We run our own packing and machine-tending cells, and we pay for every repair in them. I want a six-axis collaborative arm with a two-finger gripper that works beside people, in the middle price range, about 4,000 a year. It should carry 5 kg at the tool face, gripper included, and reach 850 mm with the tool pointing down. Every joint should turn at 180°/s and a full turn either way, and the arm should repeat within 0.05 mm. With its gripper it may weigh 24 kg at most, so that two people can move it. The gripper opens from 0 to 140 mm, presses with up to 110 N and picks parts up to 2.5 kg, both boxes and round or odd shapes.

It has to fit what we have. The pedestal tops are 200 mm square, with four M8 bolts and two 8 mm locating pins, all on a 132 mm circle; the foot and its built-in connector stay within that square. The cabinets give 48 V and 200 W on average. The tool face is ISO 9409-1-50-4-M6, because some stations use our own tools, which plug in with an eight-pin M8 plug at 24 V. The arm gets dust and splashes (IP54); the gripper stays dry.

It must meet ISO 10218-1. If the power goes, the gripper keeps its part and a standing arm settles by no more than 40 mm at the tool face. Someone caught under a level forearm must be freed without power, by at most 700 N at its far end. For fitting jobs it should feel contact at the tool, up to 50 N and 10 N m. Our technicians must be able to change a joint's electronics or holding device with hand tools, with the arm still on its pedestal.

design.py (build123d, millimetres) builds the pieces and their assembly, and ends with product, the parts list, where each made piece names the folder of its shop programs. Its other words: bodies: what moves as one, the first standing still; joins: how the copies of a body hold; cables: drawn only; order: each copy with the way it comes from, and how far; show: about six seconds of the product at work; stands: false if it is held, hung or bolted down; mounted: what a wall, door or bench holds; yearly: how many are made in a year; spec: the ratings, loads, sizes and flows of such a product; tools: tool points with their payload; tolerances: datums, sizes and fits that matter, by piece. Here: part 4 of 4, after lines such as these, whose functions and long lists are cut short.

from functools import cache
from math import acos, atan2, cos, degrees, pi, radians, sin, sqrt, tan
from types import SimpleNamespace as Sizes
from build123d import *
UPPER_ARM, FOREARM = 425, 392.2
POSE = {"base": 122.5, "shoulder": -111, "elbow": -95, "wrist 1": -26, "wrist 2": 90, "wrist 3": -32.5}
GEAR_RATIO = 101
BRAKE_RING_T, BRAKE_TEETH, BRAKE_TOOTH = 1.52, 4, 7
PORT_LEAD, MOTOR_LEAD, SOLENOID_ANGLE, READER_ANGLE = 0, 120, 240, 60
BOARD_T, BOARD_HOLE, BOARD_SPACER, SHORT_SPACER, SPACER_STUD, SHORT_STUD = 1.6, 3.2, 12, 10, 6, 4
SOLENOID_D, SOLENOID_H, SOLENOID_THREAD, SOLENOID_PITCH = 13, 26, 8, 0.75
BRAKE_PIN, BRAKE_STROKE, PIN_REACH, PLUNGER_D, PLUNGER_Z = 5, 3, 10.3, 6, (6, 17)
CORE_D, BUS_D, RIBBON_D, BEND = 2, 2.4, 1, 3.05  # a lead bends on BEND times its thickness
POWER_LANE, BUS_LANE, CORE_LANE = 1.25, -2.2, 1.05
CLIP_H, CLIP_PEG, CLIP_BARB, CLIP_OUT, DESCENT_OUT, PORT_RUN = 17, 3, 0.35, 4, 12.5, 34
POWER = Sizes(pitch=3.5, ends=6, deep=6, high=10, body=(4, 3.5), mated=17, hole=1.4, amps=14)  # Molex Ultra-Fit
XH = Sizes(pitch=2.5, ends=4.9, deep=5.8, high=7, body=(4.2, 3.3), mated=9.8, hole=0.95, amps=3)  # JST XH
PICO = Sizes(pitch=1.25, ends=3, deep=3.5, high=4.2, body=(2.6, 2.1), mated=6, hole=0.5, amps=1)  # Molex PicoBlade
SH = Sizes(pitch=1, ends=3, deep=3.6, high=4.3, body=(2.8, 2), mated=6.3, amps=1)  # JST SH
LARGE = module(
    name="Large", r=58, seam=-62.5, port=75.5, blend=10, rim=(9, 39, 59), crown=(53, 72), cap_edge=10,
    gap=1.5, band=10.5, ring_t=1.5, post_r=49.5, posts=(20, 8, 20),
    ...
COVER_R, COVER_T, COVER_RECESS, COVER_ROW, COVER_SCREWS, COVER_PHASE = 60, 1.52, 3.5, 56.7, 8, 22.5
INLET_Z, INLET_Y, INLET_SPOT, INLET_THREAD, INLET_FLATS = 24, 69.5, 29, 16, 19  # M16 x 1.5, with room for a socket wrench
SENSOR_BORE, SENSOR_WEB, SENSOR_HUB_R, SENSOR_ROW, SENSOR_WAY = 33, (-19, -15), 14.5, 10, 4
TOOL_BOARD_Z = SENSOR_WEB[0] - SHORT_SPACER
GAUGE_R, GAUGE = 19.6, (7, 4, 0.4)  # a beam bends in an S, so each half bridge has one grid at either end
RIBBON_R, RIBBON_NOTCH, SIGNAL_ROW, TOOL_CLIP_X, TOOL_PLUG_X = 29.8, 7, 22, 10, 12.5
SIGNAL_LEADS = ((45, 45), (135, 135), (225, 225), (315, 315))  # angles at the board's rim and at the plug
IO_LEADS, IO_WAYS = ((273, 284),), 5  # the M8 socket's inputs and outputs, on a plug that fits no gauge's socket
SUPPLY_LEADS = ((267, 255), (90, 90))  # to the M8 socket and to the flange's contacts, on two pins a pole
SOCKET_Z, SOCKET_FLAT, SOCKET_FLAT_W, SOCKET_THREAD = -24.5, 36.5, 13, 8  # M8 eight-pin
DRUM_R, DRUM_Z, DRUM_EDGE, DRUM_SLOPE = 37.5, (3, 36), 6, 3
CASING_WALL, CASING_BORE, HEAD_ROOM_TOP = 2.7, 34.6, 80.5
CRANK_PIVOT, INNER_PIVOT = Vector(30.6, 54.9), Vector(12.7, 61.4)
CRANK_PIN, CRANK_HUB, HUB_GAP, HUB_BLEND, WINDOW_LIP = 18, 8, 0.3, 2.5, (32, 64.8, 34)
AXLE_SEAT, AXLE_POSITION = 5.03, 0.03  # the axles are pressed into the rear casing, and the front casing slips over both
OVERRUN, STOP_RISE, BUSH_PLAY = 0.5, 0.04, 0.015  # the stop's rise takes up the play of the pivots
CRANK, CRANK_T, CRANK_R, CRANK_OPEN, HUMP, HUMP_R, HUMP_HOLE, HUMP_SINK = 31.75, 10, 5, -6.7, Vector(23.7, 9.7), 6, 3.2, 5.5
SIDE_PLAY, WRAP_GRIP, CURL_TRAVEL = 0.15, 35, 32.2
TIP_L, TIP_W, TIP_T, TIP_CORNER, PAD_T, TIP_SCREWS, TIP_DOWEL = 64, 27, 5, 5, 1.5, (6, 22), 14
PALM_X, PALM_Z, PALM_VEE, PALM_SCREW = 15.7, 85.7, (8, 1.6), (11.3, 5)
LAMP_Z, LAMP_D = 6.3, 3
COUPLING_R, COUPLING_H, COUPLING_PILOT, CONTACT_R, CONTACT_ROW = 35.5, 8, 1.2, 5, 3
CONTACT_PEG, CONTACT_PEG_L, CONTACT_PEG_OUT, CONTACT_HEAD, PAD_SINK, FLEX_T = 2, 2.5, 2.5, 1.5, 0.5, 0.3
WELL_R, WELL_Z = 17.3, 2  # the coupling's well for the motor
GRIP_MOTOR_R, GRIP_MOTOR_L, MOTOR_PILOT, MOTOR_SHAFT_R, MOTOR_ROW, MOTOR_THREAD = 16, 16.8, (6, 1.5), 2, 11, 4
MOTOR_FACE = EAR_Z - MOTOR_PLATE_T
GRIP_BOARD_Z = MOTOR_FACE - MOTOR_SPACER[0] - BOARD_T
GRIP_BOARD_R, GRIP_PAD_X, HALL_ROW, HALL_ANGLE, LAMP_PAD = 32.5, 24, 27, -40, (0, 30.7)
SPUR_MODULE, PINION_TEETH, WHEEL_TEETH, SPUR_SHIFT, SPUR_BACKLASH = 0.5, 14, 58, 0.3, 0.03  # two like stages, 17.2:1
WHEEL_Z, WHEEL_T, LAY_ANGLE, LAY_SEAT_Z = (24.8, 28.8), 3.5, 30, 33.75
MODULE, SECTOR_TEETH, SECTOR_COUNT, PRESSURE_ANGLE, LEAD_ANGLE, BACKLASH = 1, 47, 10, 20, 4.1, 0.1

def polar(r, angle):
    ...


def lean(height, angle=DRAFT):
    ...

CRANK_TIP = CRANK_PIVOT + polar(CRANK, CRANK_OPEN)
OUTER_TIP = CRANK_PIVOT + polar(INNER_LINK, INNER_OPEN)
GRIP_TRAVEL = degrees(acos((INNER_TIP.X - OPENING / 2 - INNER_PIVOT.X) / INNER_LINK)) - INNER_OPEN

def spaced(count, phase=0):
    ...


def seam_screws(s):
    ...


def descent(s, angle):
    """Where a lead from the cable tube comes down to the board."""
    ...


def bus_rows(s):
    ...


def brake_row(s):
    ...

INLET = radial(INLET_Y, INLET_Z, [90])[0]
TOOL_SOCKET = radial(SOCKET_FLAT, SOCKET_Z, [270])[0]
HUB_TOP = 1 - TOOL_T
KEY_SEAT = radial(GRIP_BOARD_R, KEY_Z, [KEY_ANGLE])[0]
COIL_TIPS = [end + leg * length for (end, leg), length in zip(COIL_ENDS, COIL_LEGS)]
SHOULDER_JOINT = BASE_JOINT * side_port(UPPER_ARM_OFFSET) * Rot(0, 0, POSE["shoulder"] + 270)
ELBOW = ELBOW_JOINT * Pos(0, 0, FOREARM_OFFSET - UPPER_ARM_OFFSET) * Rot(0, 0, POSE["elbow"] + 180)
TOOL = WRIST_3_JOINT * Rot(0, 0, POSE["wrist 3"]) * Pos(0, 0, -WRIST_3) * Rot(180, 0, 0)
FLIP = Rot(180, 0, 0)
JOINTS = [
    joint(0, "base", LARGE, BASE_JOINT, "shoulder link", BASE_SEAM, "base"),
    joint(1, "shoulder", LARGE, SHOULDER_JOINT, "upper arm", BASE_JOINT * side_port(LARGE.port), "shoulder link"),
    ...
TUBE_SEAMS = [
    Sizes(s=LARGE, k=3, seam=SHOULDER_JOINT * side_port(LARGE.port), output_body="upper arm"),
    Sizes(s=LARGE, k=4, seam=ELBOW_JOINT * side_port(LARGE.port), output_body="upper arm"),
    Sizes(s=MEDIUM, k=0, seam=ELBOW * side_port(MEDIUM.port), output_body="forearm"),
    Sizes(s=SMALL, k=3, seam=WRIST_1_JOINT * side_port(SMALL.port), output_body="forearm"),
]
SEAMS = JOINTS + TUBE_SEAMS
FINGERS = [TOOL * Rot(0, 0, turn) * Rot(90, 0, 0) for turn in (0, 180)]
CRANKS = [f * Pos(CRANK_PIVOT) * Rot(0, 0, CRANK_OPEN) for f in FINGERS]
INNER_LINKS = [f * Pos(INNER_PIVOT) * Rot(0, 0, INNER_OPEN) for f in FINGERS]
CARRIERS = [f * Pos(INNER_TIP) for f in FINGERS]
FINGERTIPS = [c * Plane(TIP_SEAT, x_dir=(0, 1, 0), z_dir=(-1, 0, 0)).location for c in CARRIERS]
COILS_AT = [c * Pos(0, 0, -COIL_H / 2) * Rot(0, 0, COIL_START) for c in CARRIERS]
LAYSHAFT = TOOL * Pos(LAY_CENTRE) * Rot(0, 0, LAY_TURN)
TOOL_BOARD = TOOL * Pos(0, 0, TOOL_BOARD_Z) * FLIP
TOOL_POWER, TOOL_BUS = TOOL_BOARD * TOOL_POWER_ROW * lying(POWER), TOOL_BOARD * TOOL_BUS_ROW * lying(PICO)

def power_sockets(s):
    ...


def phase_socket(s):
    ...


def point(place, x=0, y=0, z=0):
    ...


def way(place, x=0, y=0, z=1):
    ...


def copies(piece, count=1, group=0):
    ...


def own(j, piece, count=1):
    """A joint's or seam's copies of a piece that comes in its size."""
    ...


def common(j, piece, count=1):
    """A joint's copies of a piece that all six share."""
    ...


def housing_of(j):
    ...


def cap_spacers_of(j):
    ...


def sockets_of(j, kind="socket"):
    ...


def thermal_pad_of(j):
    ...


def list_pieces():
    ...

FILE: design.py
def list_bodies():
    bodies = {name: [] for name in ("base", "shoulder link", "upper arm", "forearm", "wrist 1 link", "wrist 2 link", "hand")}
    for number, j in enumerate(SEAMS):
        bodies[j.output_body] += own(j, "seam ring") + own(j, "seam screw", j.s.seam_screws) + copies("Index pin", 1, number)
    for j in JOINTS:
        fixed = {"cap": 1, "gasket": 1, "stator": 1, "winding": 2, "bearing outer ring": 2, "bearing spring": 1, "rear plate": 1, "plate screw": 4, "flexspline": 1,
                 "crossed roller outer ring": 1, "lip seal": 1, "gear screw": j.s.gear_screws, "drive board": 1}
        shared = {"Brake solenoid": 1, "Brake pin spring": 1, "Encoder reader": 2, "Cable support": 1, "Cable tie": 1, "Board spacer": 3, "Cap screw": 3,
                  "Lead clip": 2}
        output = {"circular spline": 1, "crossed roller inner ring": 1, "output flange": 1, "output screw": j.s.output_screws, "cable tube": 1, "wear ring": 1,
                  "output encoder ring": 1, "shaft seal": 1, "tube bearing inner ring": 1}
        rotor = {"rotor shaft": 1, "rotor": 1, "bearing inner ring": 2, "clutch spring": 1, "preload ring": 1, "wave generator": 1, "motor encoder ring": 1,
                 "pressure washer": 1, "clutch lining": 2, "encoder hub": 1, "tube bearing outer ring": 1}
        bodies[j.body] += housing_of(j) + cap_spacers_of(j) + sockets_of(j) + sockets_of(j, "plug") + thermal_pad_of(j)
        bodies[j.body] += [c for piece, n in fixed.items() for c in own(j, piece, n)] + [c for piece, n in shared.items() for c in common(j, piece, n)]
        bodies[j.output_body] += [c for piece, n in output.items() for c in own(j, piece, n)] + common(j, "Encoder set screw")
        bodies[f"{j.name} rotor"] = [c for piece, n in rotor.items() for c in own(j, piece, n)] + common(j, "Clutch set screw")
        bodies[f"{j.name} brake ring"] = own(j, "brake ring")
        bodies[f"{j.name} brake pin"] = common(j, "Brake pin")
    bodies["upper arm"] += copies("Upper arm flange", 2) + ["Upper arm tube-1"] + copies("Tube pin", 2)
    bodies["forearm"] += ["Elbow-1", "Forearm flange-1", "Forearm tube-1", "Wrist flange-1"] + copies("Tube pin", 2, 1)
    hand = {"Sensor body": 1, "Strain gauge": 4, "Tool flange": 1, "Flange O-ring": 1, "Sensor screw": 4, "Tool socket": 1, "Tool board": 1, "Tool plug": 1,
            "Board screw": 5, "Coupling": 1, "Coupling pin": 1, "Coupling screw": 4, "Contact block": 1, "Front casing": 1, "Rear casing": 1, "Casing screw": 4,
            "Gripper screw": 4, "Status light": 1, "Palm pad": 1, "Palm screw": 2, "Gripper board": 1, "Gripper motor": 1, "Worm bush": 2,
            "Thrust bearing race": 2, "Flange contacts": 1, "Crank axle": 2, "Shoulder screw": 4, "Sensor pin": 2, "Key pin": 1, "Short board spacer": 3,
            "Tool bus socket": 1, "Tool lead clip": 2, "Signal socket": len(SIGNAL_LEADS), "Signal plug": len(SIGNAL_LEADS), "Supply socket": 2, "Supply plug": 2,
            "IO socket": 1, "IO plug": 1, "Overload screw": 4, "Board contacts": 1, "Motor plate": 1, "Motor screw": 3, "Motor plate pin": 2,
            "Motor plate spacer": 2, "Layshaft bush": 2}
    bodies["hand"] += [c for piece, n in hand.items() for c in copies(piece, n)] + ["Small link socket-7", "Bus plug-13"]
    bodies["worm"] = ["Worm-1", "Spur wheel-2"] + copies("Thrust bearing washer", 2)
    bodies["layshaft"] = ["Layshaft-1", "Spur wheel-1"]
    bodies["gripper rotor"] = ["Gripper motor output-1"]
    for k, side in enumerate(("right", "left")):
        n, pins, clips = k + 1, copies("Pivot pin", 3, k), copies("Pin clip", 6, k)
        bodies[f"{side} crank"] = [f"Crank-{n}", f"Sector-{n}", f"Sector pin-{n}", f"Long bush-{n}", f"Long bush-{n + 2}"]
        bodies[f"{side} outer link"] = [f"Outer link-{n}"] + pins[:2] + clips[:4]
        bodies[f"{side} inner link"] = [f"Inner link-{n}", f"Spring anchor-{n}", f"Finger spring-{n}"] + copies("Short bush", 2, k) + pins[2:] + clips[4:]
        bodies[f"{side} fingertip"] = [f"Tip carrier-{n}", f"Fingertip-{n}", f"Finger pad-{n}", f"Tip pin-{n}", f"Long bush-{n + 4}", f"Spring mandrel-{n}",
                                       *copies("Tip bush", 2, k), *copies("Tip screw", 2, k)]
    return bodies


TOOL_SOCKETS = ["Small link socket-7", "Tool bus socket-1"] + copies("Signal socket", len(SIGNAL_LEADS)) + ["IO socket-1"] + copies("Supply socket", 2)
RIBBON_PLUGS = copies("Signal plug", len(SIGNAL_LEADS)) + ["IO plug-1"] + copies("Supply plug", 2)


def list_joins():
    joins = []

    def join(these, that, how):
        joins.extend([this, that[0], how] for this in these)

    spigots = [own(j, "output flange")[0] for j in JOINTS] + copies("Upper arm flange", 2) + ["Forearm flange-1", "Wrist flange-1"]
    for pin, spigot in zip(copies("Index pin", len(SEAMS)), spigots):
        join([pin], [spigot], "press")
    for j in JOINTS:
        join(own(j, "stator"), housing_of(j), "glue")
        join(own(j, "rotor"), own(j, "rotor shaft"), "glue")
        join(own(j, "motor encoder ring"), own(j, "encoder hub"), "glue")
        for lining, backing in zip(own(j, "clutch lining", 2), ("pressure washer", "preload ring")):
            join([lining], own(j, backing), "glue")
        join(own(j, "bearing inner ring", 2) + own(j, "encoder hub") + own(j, "wave generator"), own(j, "rotor shaft"), "press")
        join(own(j, "cable tube"), own(j, "output flange"), "glue")
        join(own(j, "shaft seal"), own(j, "output flange"), "press")
        join(own(j, "tube bearing inner ring"), own(j, "cable tube"), "press")
        join(thermal_pad_of(j), own(j, "rear plate"), "glue")
        join(common(j, "Lead clip", 2), own(j, "drive board"), "snap")
        join(sockets_of(j) + common(j, "Encoder reader", 2), own(j, "drive board"), "solder")
        join(common(j, "Cable tie"), common(j, "Cable support"), "tie")
        for plug, socket in zip(sockets_of(j, "plug"), sockets_of(j)):
            join([plug], [socket], "press")  # plugs hold by their contacts and a latch
    join(copies("Upper arm flange", 2), ["Upper arm tube-1"], "glue")
    join(["Forearm flange-1", "Wrist flange-1"], ["Forearm tube-1"], "glue")
    join(copies("Strain gauge", 4), ["Sensor body-1"], "glue")
    for pin, flange in zip(copies("Tube pin", 4), spigots[len(JOINTS):]):
        join([pin], [flange], "press")
    join(TOOL_SOCKETS, ["Tool board-1"], "solder")
    join(copies("Tool lead clip", 2), ["Tool board-1"], "snap")
    for plug, socket in zip(["Tool plug-1", "Bus plug-13"] + RIBBON_PLUGS, TOOL_SOCKETS):
        join([plug], [socket], "press")  # by its contacts and a latch
    join(["Flange contacts-1"] + copies("Sensor pin", 2), ["Tool flange-1"], "press")
    join(["Coupling pin-1", "Key pin-1", "Contact block-1", "Board contacts-1"], ["Coupling-1"], "press")
    for piece, seats in (("Spur wheel", ("Layshaft-1", "Worm-1")), ("Layshaft bush", ("Motor plate-1", "Front casing-1")), ("Motor plate pin", ("Front casing-1", "Rear casing-1"))):
        for copy, seat in zip(copies(piece, 2), seats):
            join([copy], [seat], "press")
    join(["Status light-1"], ["Front casing-1"], "glue")
    join(copies("Crank axle", 2), ["Rear casing-1"], "press")
    for k, n in enumerate((1, 2)):
        join([f"Sector pin-{n}", f"Long bush-{n}", f"Long bush-{n + 2}"], [f"Crank-{n}"], "press")
        join([f"Sector pin-{n}"], [f"Sector-{n}"], "press")
        join(copies("Short bush", 2, k) + [f"Spring anchor-{n}"], [f"Inner link-{n}"], "press")
        join([f"Long bush-{n + 4}", f"Tip pin-{n}"] + copies("Tip bush", 2, k), [f"Tip carrier-{n}"], "press")
        join(copies("Tip bush", 2, k), [f"Spring mandrel-{n}"], "press")
        join([f"Finger pad-{n}"], [f"Fingertip-{n}"], "overmould")
    return joins


def hinge(name, on, moves, place, **more):
    return {"name": name, "type": "hinge", "on": on, "moves": moves, "at": point(place), "axis": way(place), **more}


def list_motion():
    joints, couples, drives, stops, springs, loops = ([] for _ in range(6))
    for j in JOINTS:
        s, large = j.s, j.s is LARGE
        carried = j.number < 2  # these two housings ride on their own outputs
        on, moves = (j.output_body, j.body) if carried else (j.body, j.output_body)
        rotor, pin = f"{j.name} rotor", f"{j.name} brake pin"
        # The range is the joint's own; the controller's limits, which keep the arm off pedestal and itself, lie within it
        joints += [hinge(j.name, on, moves, j.at * Pos(0, 0, (s.race_z + s.brim_z) / 2), range=[-360 - POSE[j.name], 360 - POSE[j.name]]),
                   hinge(rotor, j.body, rotor, j.at * Pos(0, 0, s.stack_z)),
                   hinge(f"{j.name} slip clutch", rotor, f"{j.name} brake ring", j.at * Pos(0, 0, s.brake_z + BRAKE_RING_T / 2),
                         holds_by=own(j, "clutch lining", 2)[:1] + own(j, "brake ring")),
                   {"name": pin, "type": "slide", "on": j.body, "moves": pin, "at": point(j.solenoid), "axis": way(j.solenoid, z=-1), "range": [0, BRAKE_STROKE]}]
        couples.append({"follows": rotor, "drive": j.name, "ratio": -GEAR_RATIO if carried else GEAR_RATIO,
                        "between": own(j, "wave generator") + own(j, "flexspline" if carried else "circular spline"), "unit": True})
        # Rated: the large motor's 1.7 N m (15.6 kPa in an air gap 55 across and 23 long) through the gear at 80%; the small gear's own limit.
        # Peak: the controller's limit.
        drives += [{"joint": j.name, "by": own(j, "stator") + own(j, "rotor"), "rated": 135 if large else 14, "peak": 150 if large else 28, "speed": 180, "brake": True},
                   {"joint": pin, "by": common(j, "Brake solenoid") + common(j, "Brake pin"), "rated": 0.9, "peak": 1.6, "speed": 100}]
        stops += [{"joint": pin, "at": end, "between": common(j, "Brake pin") + common(j, "Brake solenoid")} for end in (0, BRAKE_STROKE)]
        springs.append({"copy": common(j, "Brake pin spring")[0], "from": [j.body, point(j.solenoid, z=SOLENOID_H - 1)], "to": [pin, point(j.solenoid, z=PLUNGER_Z[1])]})
    joints += [hinge(shaft, "hand", shaft, place * Pos(0, 0, z))
               for shaft, place, z in (("worm", TOOL, CRANK_PIVOT.Y), ("layshaft", LAYSHAFT, WHEEL_Z[1]), ("gripper rotor", TOOL, MOTOR_FACE))]
    first_leg, last_leg = COIL_TIPS
    for k, (side, grip) in enumerate((("right", "grip"), ("left", "left grip"))):
        f, n = FINGERS[k], k + 1
        # A finger curls further the more the grip is shut; the range is that round the smallest object it wraps
        joints += [hinge(grip, "hand", f"{side} crank", CRANKS[k], range=[-OVERRUN, round(GRIP_TRAVEL, 2)]),
                   hinge(f"{side} curl", f"{side} crank", f"{side} outer link", f * Pos(CRANK_TIP) * FLIP, range=[0, CURL_TRAVEL], after={"grip": WRAP_GRIP}),
                   hinge(f"{side} knuckle", "hand", f"{side} inner link", INNER_LINKS[k]),
                   hinge(f"{side} tip", f"{side} inner link", f"{side} fingertip", CARRIERS[k])]
        loops.append({"between": [f"{side} fingertip", f"{side} outer link"], "at": point(f * Pos(OUTER_TIP)), "axis": way(f)})
        stops += [{"joint": f"{side} curl", "at": end, "between": [f"Outer link-{n}", f"{other}-{n}"]} for end, other in ((0, "Crank"), (CURL_TRAVEL, "Inner link"))]
        stops.append({"joint": grip, "at": -OVERRUN, "between": [f"Crank-{n}", "Rear casing-1"]})
        springs.append({"copy": f"Finger spring-{n}", "from": [f"{side} inner link", point(COILS_AT[k], *first_leg)], "to": [f"{side} fingertip", point(COILS_AT[k], *last_leg)]})
    couples += [{"follows": "worm", "drive": "grip", "ratio": SECTOR_TEETH, "between": ["Worm-1", "Sector-1"]},
                {"follows": "left grip", "drive": "worm", "ratio": 1 / SECTOR_TEETH, "between": ["Sector-2", "Worm-1"]},
                {"follows": "layshaft", "drive": "worm", "ratio": -WHEEL_TEETH / PINION_TEETH, "between": ["Layshaft-1", "Spur wheel-2"]},
                {"follows": "gripper rotor", "drive": "layshaft", "ratio": -WHEEL_TEETH / PINION_TEETH, "between": ["Gripper motor output-1", "Spur wheel-1"]}]
    # 22 N m is 110 N on each pad. The worm runs in synthetic worm gear grease, friction 0.08 to 0.12: it needs 1 to 1.3 N m, and locks above 0.067.
    # Through the spur stages at 95% the motor gives it 0.62 N m rated and 1.32 N m at 4.5 A, which takes 19 W at stall. Full speed is 9700 rpm.
    # What holds without power is this worm and no brake
    drives.append({"joint": "grip", "by": ["Gripper motor-1", "Gripper motor output-1"], "rated": 10, "peak": 22, "speed": 72, "brake": True})
    return {"joints": joints, "couples": couples, "drives": drives, "stops": stops, "springs": springs, "loops": loops}


# ---------------------------------------------------------------- cables
def run(body, place, corners, bend):
    """A cable's points along straights joined by arcs."""
    corners = [Vector(c) for c in corners]
    stations = [(corners[0], corners[1] - corners[0])]
    for before, corner, after in zip(corners, corners[1:], corners[2:]):
        u, v = (corner - before).normalized(), (after - corner).normalized()
        half = radians(u.get_angle(v)) / 2
        stations += [(corner - u * bend * tan(half), u), (corner + (v - u).normalized() * bend * (1 / cos(half) - 1), u + v), (corner + v * bend * tan(half), v)]
    stations.append((corners[-1], corners[-1] - corners[-2]))
    kept = [a for a, b in zip(stations, stations[1:]) if (a[0] - b[0]).length > 0.01] + stations[-1:]
    return [[body, point(place, *p), way(place, *d.normalized())] for p, d in kept]


def backward(points):
    return [[body, p, [-v for v in d]] for body, p, d in reversed(points)]


def at_height(v, z):
    return v.X, v.Y, z


def lane_of(core):
    """A link has two power cores, named for their side of every plug: -1 on pin 1 (48 V) and 1 on pin 2 (ground). The bus lead is 0."""
    return POWER_LANE + core * CORE_LANE if core else BUS_LANE


def bend_of(core):
    return BEND * (CORE_D if core else BUS_D)


def from_the_tube(j, core):
    """Out of the cable tube, where the leads twist, through a clip that takes the twist, and down to the plug."""
    s, apex = j.s, j.s.board_top + CLIP_H
    out, onward = s.power_way if core else (s.bus_way, None)
    start, down = polar(s.tube[1] / 2 - 3.2, out), descent(s, out)
    last = [at_height(down, s.board_top + PICO.mated)]
    if core:
        aside = (polar(1, out + 90) - polar(1, onward + 90)) * (core * CORE_LANE / (1 - cos(radians(onward - out))))
        start, down, level = start + aside, down + aside, s.board_top + POWER.deep / 2
        last = [at_height(down, level), point(power_sockets(s)[0], 0, core * CORE_LANE, POWER.mated)]
    return run(j.body, j.at, [at_height(start, s.board_top), at_height(start, apex), at_height(down, apex), *last], bend_of(core))


def up_the_tube(j, core):
    return [[j.output_body, point(j.out, 0, lane_of(core), j.s.spline_z), way(j.at)]] + from_the_tube(j, core)


def out_the_port(j, core):
    """From its plug down through the cable support and out along the side port."""
    s, bend, drop = j.s, bend_of(core), Vector(j.s.drop_r, lane_of(core))
    if core:
        plug, ahead = Vector(point(power_sockets(s)[1], 0, core * CORE_LANE, POWER.mated)), polar(lean(bend, 30) + 0.1, s.port_way + 180)
        first = [plug, plug + ahead, plug + ahead * 2 + (0, 0, bend)]
    else:
        plug = Vector(point(bus_rows(s)[1], z=PICO.mated))
        first = [plug, plug + (0, 0, bend)]
    return run(j.body, j.at, [*first, at_height(drop, first[-1].Z), drop, drop + (bend, 0)], bend)


def arch_over(body, place, first, plug, d):
    """Up from the last of the first corners, and over into a top-entry plug."""
    apex = max(first[-1][2], plug[2]) + BEND * d
    return run(body, place, [*first, (*first[-1][:2], apex), (*plug[:2], apex), plug], BEND * d)


def list_cables():
    cables = []

    def cable(d, colour, points):
        cables.append({"d": d, "finish": f"{colour} plastic", "through": points})

    j1, j2, j3, j4, j5, j6 = JOINTS
    for core, d, colour in ((-1, CORE_D, "red"), (1, CORE_D, "black"), (0, BUS_D, "blue")):
        lane = lane_of(core)
        cable(d, colour, run("base", Location(), [(lane, INLET_Y - 12, INLET_Z), (lane, 0, INLET_Z), (lane, 0, INLET_Z + 30)], 30) + up_the_tube(j1, core))
        arch = [["upper arm", point(SHOULDER_JOINT, UPPER_ARM / 2, 0, 4 * lane), way(SHOULDER_JOINT, 1, 0, 0)]]
        cable(d, colour, out_the_port(j2, core) + arch + backward(out_the_port(j3, core)))
        elbow = run("forearm", ELBOW, [(0, lane, 45), (0, lane, 0), (FOREARM / 2, lane, 0)], 45)
        cable(d, colour, backward(up_the_tube(j3, core)) + elbow + backward(out_the_port(j4, core)))
        for port, tube in ((j1, j2), (j5, j4), (j6, j5)):
            cable(d, colour, out_the_port(port, core) + up_the_tube(tube, core))
        side, y, level = 1 if core else -1, -core * CORE_LANE, BOARD_T + POWER.deep / 2
        socket, kind = (TOOL_POWER, POWER) if core else (TOOL_BUS, PICO)
        rise = run("hand", TOOL_BOARD, [(side * TOOL_CLIP_X, y, level), (side * 1.3, y, level), (side * 1.3, y, level + 15)], bend_of(core))
        cable(d, colour, [["hand", point(socket, 0, -y, kind.mated), way(socket)]] + rise + from_the_tube(j6, core))
    for j in JOINTS:
        s, coil, place = j.s, j.s.stack_top + j.s.winding / 2, j.at * Rot(0, 0, MOTOR_LEAD)
        first, plug = [(s.stator_r - 2.3, 0, coil), (s.drop_r, 0, coil)], point(Rot(0, 0, -MOTOR_LEAD) * phase_socket(s), z=s.phase.mated)
        cable(s.motor_lead_d, "orange", run(j.body, place, [*first, (s.drop_r, 0, plug[2]), plug], BEND * s.motor_lead_d) if s.phase is POWER else
              arch_over(j.body, place, first, plug, s.motor_lead_d))
        solenoid = at_height(polar(s.brake_r, SOLENOID_ANGLE), s.plate_top + SOLENOID_H)
        cable(RIBBON_D, "white", arch_over(j.body, j.at, [solenoid], point(brake_row(s), z=XH.mated), RIBBON_D))
    gauges = [polar(GAUGE_R - 2.5, angle) for angle in spaced(4)]
    starts = [[at_height(gauge, SENSOR_WEB[0] - GAUGE[2]), at_height(gauge, SOCKET_Z)] for gauge in gauges]
    starts += [[(polar(RIBBON_R, rim).X, 3.5 - SOCKET_FLAT, SOCKET_Z)] for rim, _ in (IO_LEADS[0], SUPPLY_LEADS[0])] + [[(0, 0, HUB_TOP), (0, 0, SOCKET_Z)]]
    for k, (first, (rim, plug)) in enumerate(zip(starts, SIGNAL_LEADS + IO_LEADS + SUPPLY_LEADS)):
        cable(RIBBON_D, "yellow" if k < len(gauges) else "grey", arch_over("hand", TOOL, [*first, at_height(polar(RIBBON_R, rim), SOCKET_Z)],
                                                                           at_height(polar(SIGNAL_ROW, plug), TOOL_BOARD_Z - BOARD_T - SH.mated), RIBBON_D))
    gap, low, high = (GRIP_MOTOR_R + WELL_R) / 2, WELL_Z + CONTACT_HEAD / 2, COUPLING_H + CONTACT_HEAD / 2
    cable(FLEX_T, "grey", run("hand", TOOL, [(-CONTACT_R - 1, 0, low), (-gap, 0, low), (-gap, 0, high), (CONTACT_R + 1 - GRIP_PAD_X, 0, high)], BEND * FLEX_T))
    cable(1.5, "orange", run("hand", TOOL, [(GRIP_MOTOR_R, 0, MOTOR_FACE - 2), (GRIP_PAD_X, 0, MOTOR_FACE - 2), (GRIP_PAD_X, 0, GRIP_BOARD_Z + BOARD_T)], 5))
    root, pads = polar(GRIP_MOTOR_R, HALL_ANGLE), polar(HALL_ROW, HALL_ANGLE)
    cable(RIBBON_D, "yellow", run("hand", TOOL, [at_height(root, MOTOR_FACE - 2), at_height(pads, MOTOR_FACE - 2), at_height(pads, GRIP_BOARD_Z + BOARD_T)], 5))
    cable(0.5, "black", run("hand", TOOL, [(0, DRUM_R - 2.5, LAMP_Z - 0.5), (0, 33.2, LAMP_Z - 0.5), (0, 33.2, 8.6), (*LAMP_PAD, GRIP_BOARD_Z)], 1.7))
    return cables


# ---------------------------------------------------------------- order of assembly
def put(names, place=None, x=0, y=0, z=1, travel=40):
    return {"put": names} if place is None else {"put": names, "from": way(place, x, y, z), "travel": travel}


def module_steps(j):
    """Rotor, output flange and board are built aside, then the module. The encoder hub is pressed on before the gear, while the shaft's nose can stand on an anvil."""
    s, name = j.s, j.name

    def behind(names, travel=110):
        return put(names, j.at, travel=travel)

    def ahead(names, travel=110):
        return put(names, j.at, z=-1, travel=travel)

    front, rear = map(list, zip(own(j, "bearing inner ring", 2), own(j, "bearing outer ring", 2)))
    (under, over), (lower, upper) = common(j, "Encoder reader", 2), own(j, "clutch lining", 2)
    reducer = [own(j, part)[0] for part in ("flexspline", "wave generator", "circular spline", "crossed roller inner ring", "crossed roller outer ring", "lip seal")]
    return [
        {"group": f"{name} lined washer", "steps": [put(own(j, "pressure washer")), behind([lower], 10)]},
        {"group": f"{name} lined nut", "steps": [put(own(j, "preload ring")), ahead([upper], 10)]},
        {"group": f"{name} rotor", "steps": [
            put(own(j, "rotor shaft")), ahead(own(j, "rotor")), ahead(front), behind(own(j, "clutch spring")), behind([f"@{name} lined washer"]),
            behind(own(j, "brake ring")), behind([f"@{name} lined nut"]), put(common(j, "Clutch set screw"), j.at, 1, 0, 0, 15), behind(rear)]},
        {"group": f"{name} output", "steps": [put(own(j, "output flange")), behind(own(j, "shaft seal"), 20), behind(own(j, "cable tube"), 20),
                                              put(common(j, "Index pin"), j.seam, 1, 0, 0, 12)]},
        {"group": f"{name} hub", "steps": [put(own(j, "encoder hub")), behind(own(j, "motor encoder ring"), 10)]},
        {"group": f"{name} board", "steps": [put(own(j, "drive board")), ahead([under], 10), behind([over] + sockets_of(j) + common(j, "Lead clip", 2), 10)]},
        {"group": f"{name} encoder", "steps": [put(own(j, "output encoder ring")), put(common(j, "Encoder set screw"), j.out, 1, 0, 0, 15)]},
        {"group": f"{name} module", "steps": [
            put(housing_of(j)), behind(own(j, "stator") + own(j, "winding", 2)), behind(own(j, "bearing spring")), behind([f"@{name} rotor"], 130),
            behind(own(j, "rear plate")), behind(own(j, "plate screw", 4)), behind(common(j, "Brake solenoid") + common(j, "Brake pin") + common(j, "Brake pin spring")),
            behind([f"@{name} hub"]), ahead(reducer), ahead(own(j, "gear screw", s.gear_screws)), ahead(own(j, "wear ring")), ahead([f"@{name} output"]),
            ahead(own(j, "output screw", s.output_screws)), behind(own(j, "tube bearing inner ring") + own(j, "tube bearing outer ring")),
            behind(common(j, "Board spacer", 3) + common(j, "Cable support") + thermal_pad_of(j)),
            behind([f"@{name} board"]), behind(cap_spacers_of(j)), behind([f"@{name} encoder"])]},
    ]


def seam_steps(j):
    return [put([screw], j.seam * place, travel=12) for screw, place in zip(own(j, "seam screw", j.s.seam_screws), seam_screws(j.s))]


def finger_steps(k):
    """One finger, pinned onto the closed casing."""
    f, n, pins, clips = FINGERS[k], k + 1, copies("Pivot pin", 3, k), copies("Pin clip", 6, k)
    near, far = copies("Shoulder screw", 2, k)
    return [put([f"@inner link {n}"], INNER_LINKS[k], 1, 0, 0, 60), put([near], f), put([far], f, z=-1), put([f"Outer link-{n}"], f, 1, 0, 0),
            put([f"@fingertip {n}"], f, 0, 1, 0), put(pins, f), put([f"Spring anchor-{n}"], f), put(clips[::2], f, travel=5), put(clips[1::2], f, z=-1, travel=5)]

def list_order():
    j1, j2, j3, j4, j5, j6 = JOINTS
    low, high, fore, wrist = TUBE_SEAMS
    pins, screws = copies("Index pin", len(SEAMS))[6:], copies("Board screw", 5)
    order = [step for j in JOINTS for step in module_steps(j)]
    flanges = copies("Upper arm flange", 2) + ["Forearm flange-1", "Wrist flange-1"]
    for k, (flange, j, pin, dowel) in enumerate(zip(flanges, TUBE_SEAMS, pins, copies("Tube pin", 4))):
        order.append({"group": f"tube end {k + 1}", "steps": [put([flange]), put([pin], j.seam, 1, 0, 0, 12), put([dowel], j.seam)]})
    for name, tube, ends in (("upper arm", "Upper arm tube-1", (0, 1)), ("forearm", "Forearm tube-1", (2, 3))):
        order.append({"group": name, "steps": [put([tube])] + [put([f"@tube end {k + 1}"], TUBE_SEAMS[k].seam, z=-1) for k in ends]})
    order += [
        {"group": "tool flange", "steps": [put(["Tool flange-1"]), put(["Flange O-ring-1"] + copies("Sensor pin", 2), TOOL, z=-1), put(["Flange contacts-1"], TOOL)]},
        {"group": "tool board", "steps": [put(["Tool board-1"]), put(TOOL_SOCKETS, TOOL_BOARD), put(["Tool plug-1"], TOOL_POWER, travel=7),
                                          put(["Bus plug-13"], TOOL_BUS, travel=5), put(copies("Tool lead clip", 2), TOOL_BOARD)]},
        {"group": "sensor", "steps": [put(["Sensor body-1"]), put(copies("Strain gauge", 4), TOOL, z=-1), put(["@tool flange"], TOOL),
                                      put(copies("Sensor screw", 4) + copies("Overload screw", 4), TOOL, z=-1, travel=60),
                                      put(["Tool socket-1"], TOOL * TOOL_SOCKET), put(copies("Short board spacer", 3), TOOL, z=-1),
                                      put(["@tool board"], TOOL, z=-1), put(screws[:3], TOOL, z=-1), put(RIBBON_PLUGS, TOOL, z=-1)]},
    ]
    for k, n in enumerate((1, 2)):
        f, (near, far), (near_tip, far_tip) = FINGERS[k], copies("Short bush", 2, k), copies("Tip bush", 2, k)
        order += [
            {"group": f"crank {n}", "steps": [put([f"Crank-{n}"]), put([f"Sector-{n}"], CRANKS[k], -1, 0, 0), put([f"Long bush-{n}", f"Long bush-{n + 2}", f"Sector pin-{n}"], f)]},
            {"group": f"inner link {n}", "steps": [put([f"Inner link-{n}"]), put([near], f), put([far], f, z=-1)]},
            {"group": f"padded tip {n}", "steps": [put([f"Fingertip-{n}"]), put([f"Finger pad-{n}"], FINGERTIPS[k])]},
            {"group": f"spring {n}", "steps": [put([f"Finger spring-{n}"]), put([f"Spring mandrel-{n}"], f)]},
            {"group": f"fingertip {n}", "steps": [put([f"Tip carrier-{n}"]), put([f"@spring {n}"], f, -1, 0, 0), put([f"Long bush-{n + 4}", near_tip], f),
                                                  put([far_tip], f, z=-1), put([f"Tip pin-{n}"], FINGERTIPS[k]), put([f"@padded tip {n}"], FINGERTIPS[k]),
                                                  put(copies("Tip screw", 2, k), FINGERTIPS[k], z=-1)]},
        ]
    lower, upper = map(list, zip(copies("Thrust bearing washer", 2), copies("Thrust bearing race", 2)))
    order += [
        {"group": "worm", "steps": [put(["Worm-1"]), put(lower, TOOL, z=-1), put(["Worm bush-1"], TOOL, z=-1), put(upper, TOOL), put(["Worm bush-2"], TOOL),
                                    put(["Spur wheel-2"], TOOL, z=-1)]},
        {"group": "layshaft", "steps": [put(["Layshaft-1"]), put(["Spur wheel-1"], TOOL, z=-1)]},
        {"group": "gripper drive", "steps": [put(["Motor plate-1"]), put(["Layshaft bush-1"], TOOL), put(["Gripper motor-1", "Gripper motor output-1"], TOOL, z=-1),
                                             put(copies("Motor screw", 3), TOOL)]},
        {"group": "front casing", "steps": [put(["Front casing-1"]), put(["Layshaft bush-2"], TOOL, z=-1)]},
        {"group": "gear train", "steps": [put(["@worm"]), put(["@crank 1"], TOOL, 1, 0, 0), put(["@crank 2"], TOOL, -1, 0, 0)]},
        {"group": "coupling", "steps": [put(["Coupling-1"]), put(["Coupling pin-1"], TOOL, z=-1), put(["Key pin-1"], TOOL * KEY_SEAT),
                                        put(["Contact block-1", "Board contacts-1"], TOOL)]},
        {"group": "gripper", "steps": [
            put(["Rear casing-1"]), put(copies("Crank axle", 2), TOOL, 0, 1, 0), put(["@gear train"], TOOL, 0, 1, 0),
            put(["@front casing"], TOOL, 0, 1, 0), put(copies("Casing screw", 4) + ["Status light-1"], TOOL, 0, 1, 0),
            *[put(names, TOOL, z=-1) for names in (copies("Motor plate pin", 2), ["@layshaft"], ["@gripper drive"], copies("Motor plate spacer", 2),
                                                   ["Gripper board-1"], screws[3:])],
            put(["Palm pad-1"], TOOL), put(copies("Palm screw", 2), TOOL), *finger_steps(0), *finger_steps(1)]},
        put(["Base-1"]), put(["Base connector-1"], INLET), put(["Cover O-ring-1"], FLIP), put(["Base cover-1"], FLIP), put(copies("Cover screw", COVER_SCREWS), FLIP),
    ]
    for j, what, side in ((j1, "@base module", 1), (j2, "@shoulder module", 1), (low, "@upper arm", 1), (high, "@elbow module", -1), (j3, "Elbow-1", -1),
                          (fore, "@forearm", 1), (wrist, "@wrist 1 module", -1), (j4, "@wrist 2 module", -1), (j5, "@wrist 3 module", -1), (j6, "@sensor", -1)):
        order += [put([what], j.seam, z=side)] + seam_steps(j) + [{"put": own(j, "seam ring"), "in_place": "opened"}]  # stretched on
    for j in JOINTS:
        mouths = [*power_sockets(j.s), phase_socket(j.s), brake_row(j.s), *bus_rows(j.s)]
        order += [{"put": [plug], "path": [way(j.at * mouth, z=7), way(j.at, z=60)]} for plug, mouth in zip(sockets_of(j, "plug"), mouths)]
        order.append({"put": common(j, "Cable tie"), "in_place": "tied"})
        order += [put(names, j.at, travel=70) for names in (own(j, "gasket"), own(j, "cap"), common(j, "Cap screw", 3))]
    return order + [put(names, TOOL) for names in (["@coupling"], copies("Coupling screw", 4), ["@gripper"], copies("Gripper screw", 4))]


def casing_tolerances():
    """The split face and both seats of the crank axles are cut in one holding."""
    seats = [[side * CRANK_PIVOT.X, (CRANK_T + CRANK_PIN) / 4, CRANK_PIVOT.Y] for side in (1, -1)]
    return {"datums": [[0, 0, (HEAD_ROOM_TOP + PALM_Z) / 2], *seats], "features": [{"at": seat, "size": "H7", "position": AXLE_POSITION} for seat in seats]}


PARALLEL = {"right curl": 0, "left curl": 0}  # in a pinch the springs keep both fingers on their stops

product = {
    "name": "Six-axis collaborative arm with two-finger adaptive gripper",
    "yearly": 4000,
    "pieces": list_pieces(),
    "bodies": list_bodies(),
    "joins": list_joins(),
    "tolerances": {"Front casing": casing_tolerances(), "Rear casing": casing_tolerances()},
    **list_motion(),
    "tools": [{"on": "Tool flange-1", "at": point(TOOL), "payload_kg": 5}],
    # 48 V motor rail, 12 A for all axes together, limited and fused in the control box: base connector, then the red and black cores
    # (1.3 mm2, PTFE) from drive board to drive board and on to the tool board. Every contact on the way bears 14 A.
    # The blue lead beside them: the RS-485 pair, the stop line and the logic line, both 48 V and fused at 1 A in the box.
    # Wherever an RS-485 pair leaves a board, a TVS array stands beside the connector. The arm's pair is terminated in the box and on the tool board.
    # Reservoir capacitors under the large drive boards steady the motor rail; a clamp on the gripper board takes its motor's braking energy.
    # 12 V, 0.8 A: made on each drive board from the stop line alone, for gate drivers and solenoid.
    # 3.3 V, 0.3 A: made on each drive board and on the tool board from the logic line alone, for processor, bus, encoder readers and strain gauges.
    # The stop button is on the pendant; the box opens motor rail and stop line by separate contacts, so no coasting motor can keep a bridge on or a brake off.
    # The logic line stays on through every stop, so the encoders go on reporting travel, slip and standstill.
    # Each motor: its board's three-phase bridge, by the flat orange lead. Each solenoid: its board's brake switch, by the white lead; they pull in one at a time.
    # Each encoder reader is soldered to its board. Strain gauges: the tool board's converters, by the yellow ribbons.
    # 24 V, 3.5 A: made on the tool board behind its 3 A fuse, for two switched outlets that limit their own current and are off until a tool is chosen.
    # 2 A (0.6 A for good) go by a grey ribbon to the M8 socket, whose two outputs have self-protecting 1 A switches and flyback diodes.
    # 1.5 A go through the flange's and coupling's contacts to the gripper board, for motor and status light; it draws 1 A at most, and slows a loaded finger to keep to that.
    # The gripper's motor: its board's bridge, by the flat orange lead. Its Hall sensors: that board's 3.3 V and processor, by a yellow ribbon.
    # The links are finished leads: bus plug and then power plug, 8.1 mm over their corners at most, pass the cable tubes as each seam is closed.
    # The leads of gripper motor and status light are soldered into their board
    "cables": list_cables(),
    "order": list_order(),  # every screw in metal gets thread locker, which also seals the sensor screws; those of the plastic caps go in dry
    "show": [
        {"move": {"shoulder": -10, "elbow": -5, "wrist 1": -15}, "seconds": 1},
        {"move": {"grip": 30, **PARALLEL}, "seconds": 0.7},
        {"move": {"shoulder": 20, "elbow": 10, "wrist 1": 30}, "seconds": 1},
        {"move": {"base": 80, "wrist 2": -70, "wrist 3": 180}, "seconds": 1.4},
        {"move": {"shoulder": -10, "elbow": -5, "wrist 1": -15, "wrist 2": 0, "wrist 3": 90}, "seconds": 1.2},
        {"move": {"grip": 0, **PARALLEL}, "seconds": 0.7},
        {"move": {"base": 0, "shoulder": 0, "elbow": 0, "wrist 1": 0, "wrist 3": 0}, "seconds": 1.2},
    ],
    # IP54 is the arm's, up to the tool face; the gripper is IP40.
    "spec": {"grams": 21600, "volts": 48, "watts": 200, "ip": 54, "mates": [["Base-1", "PCD 132"], ["Tool flange-1", "PCD 50"]],
             "loads": [{"on": "Tool flange-1", "newtons": 49, "way": [0, 0, -1], "at": point(TOOL)},
                       {"on": "Fingertip-2", "newtons": 24.5, "way": [0, 0, -1], "at": point(FINGERTIPS[1], TIP_L / 2, 0, TIP_T)},  # the fingers' 2.5 kg
                       {"on": "Fingertip-1", "newtons": 110, "way": way(FINGERTIPS[0], z=-1), "at": point(FINGERTIPS[0], TIP_L - TIP_CORNER, 0, TIP_T)}]},
    "stands": False,
    "mounted": ["Base-1"],
}
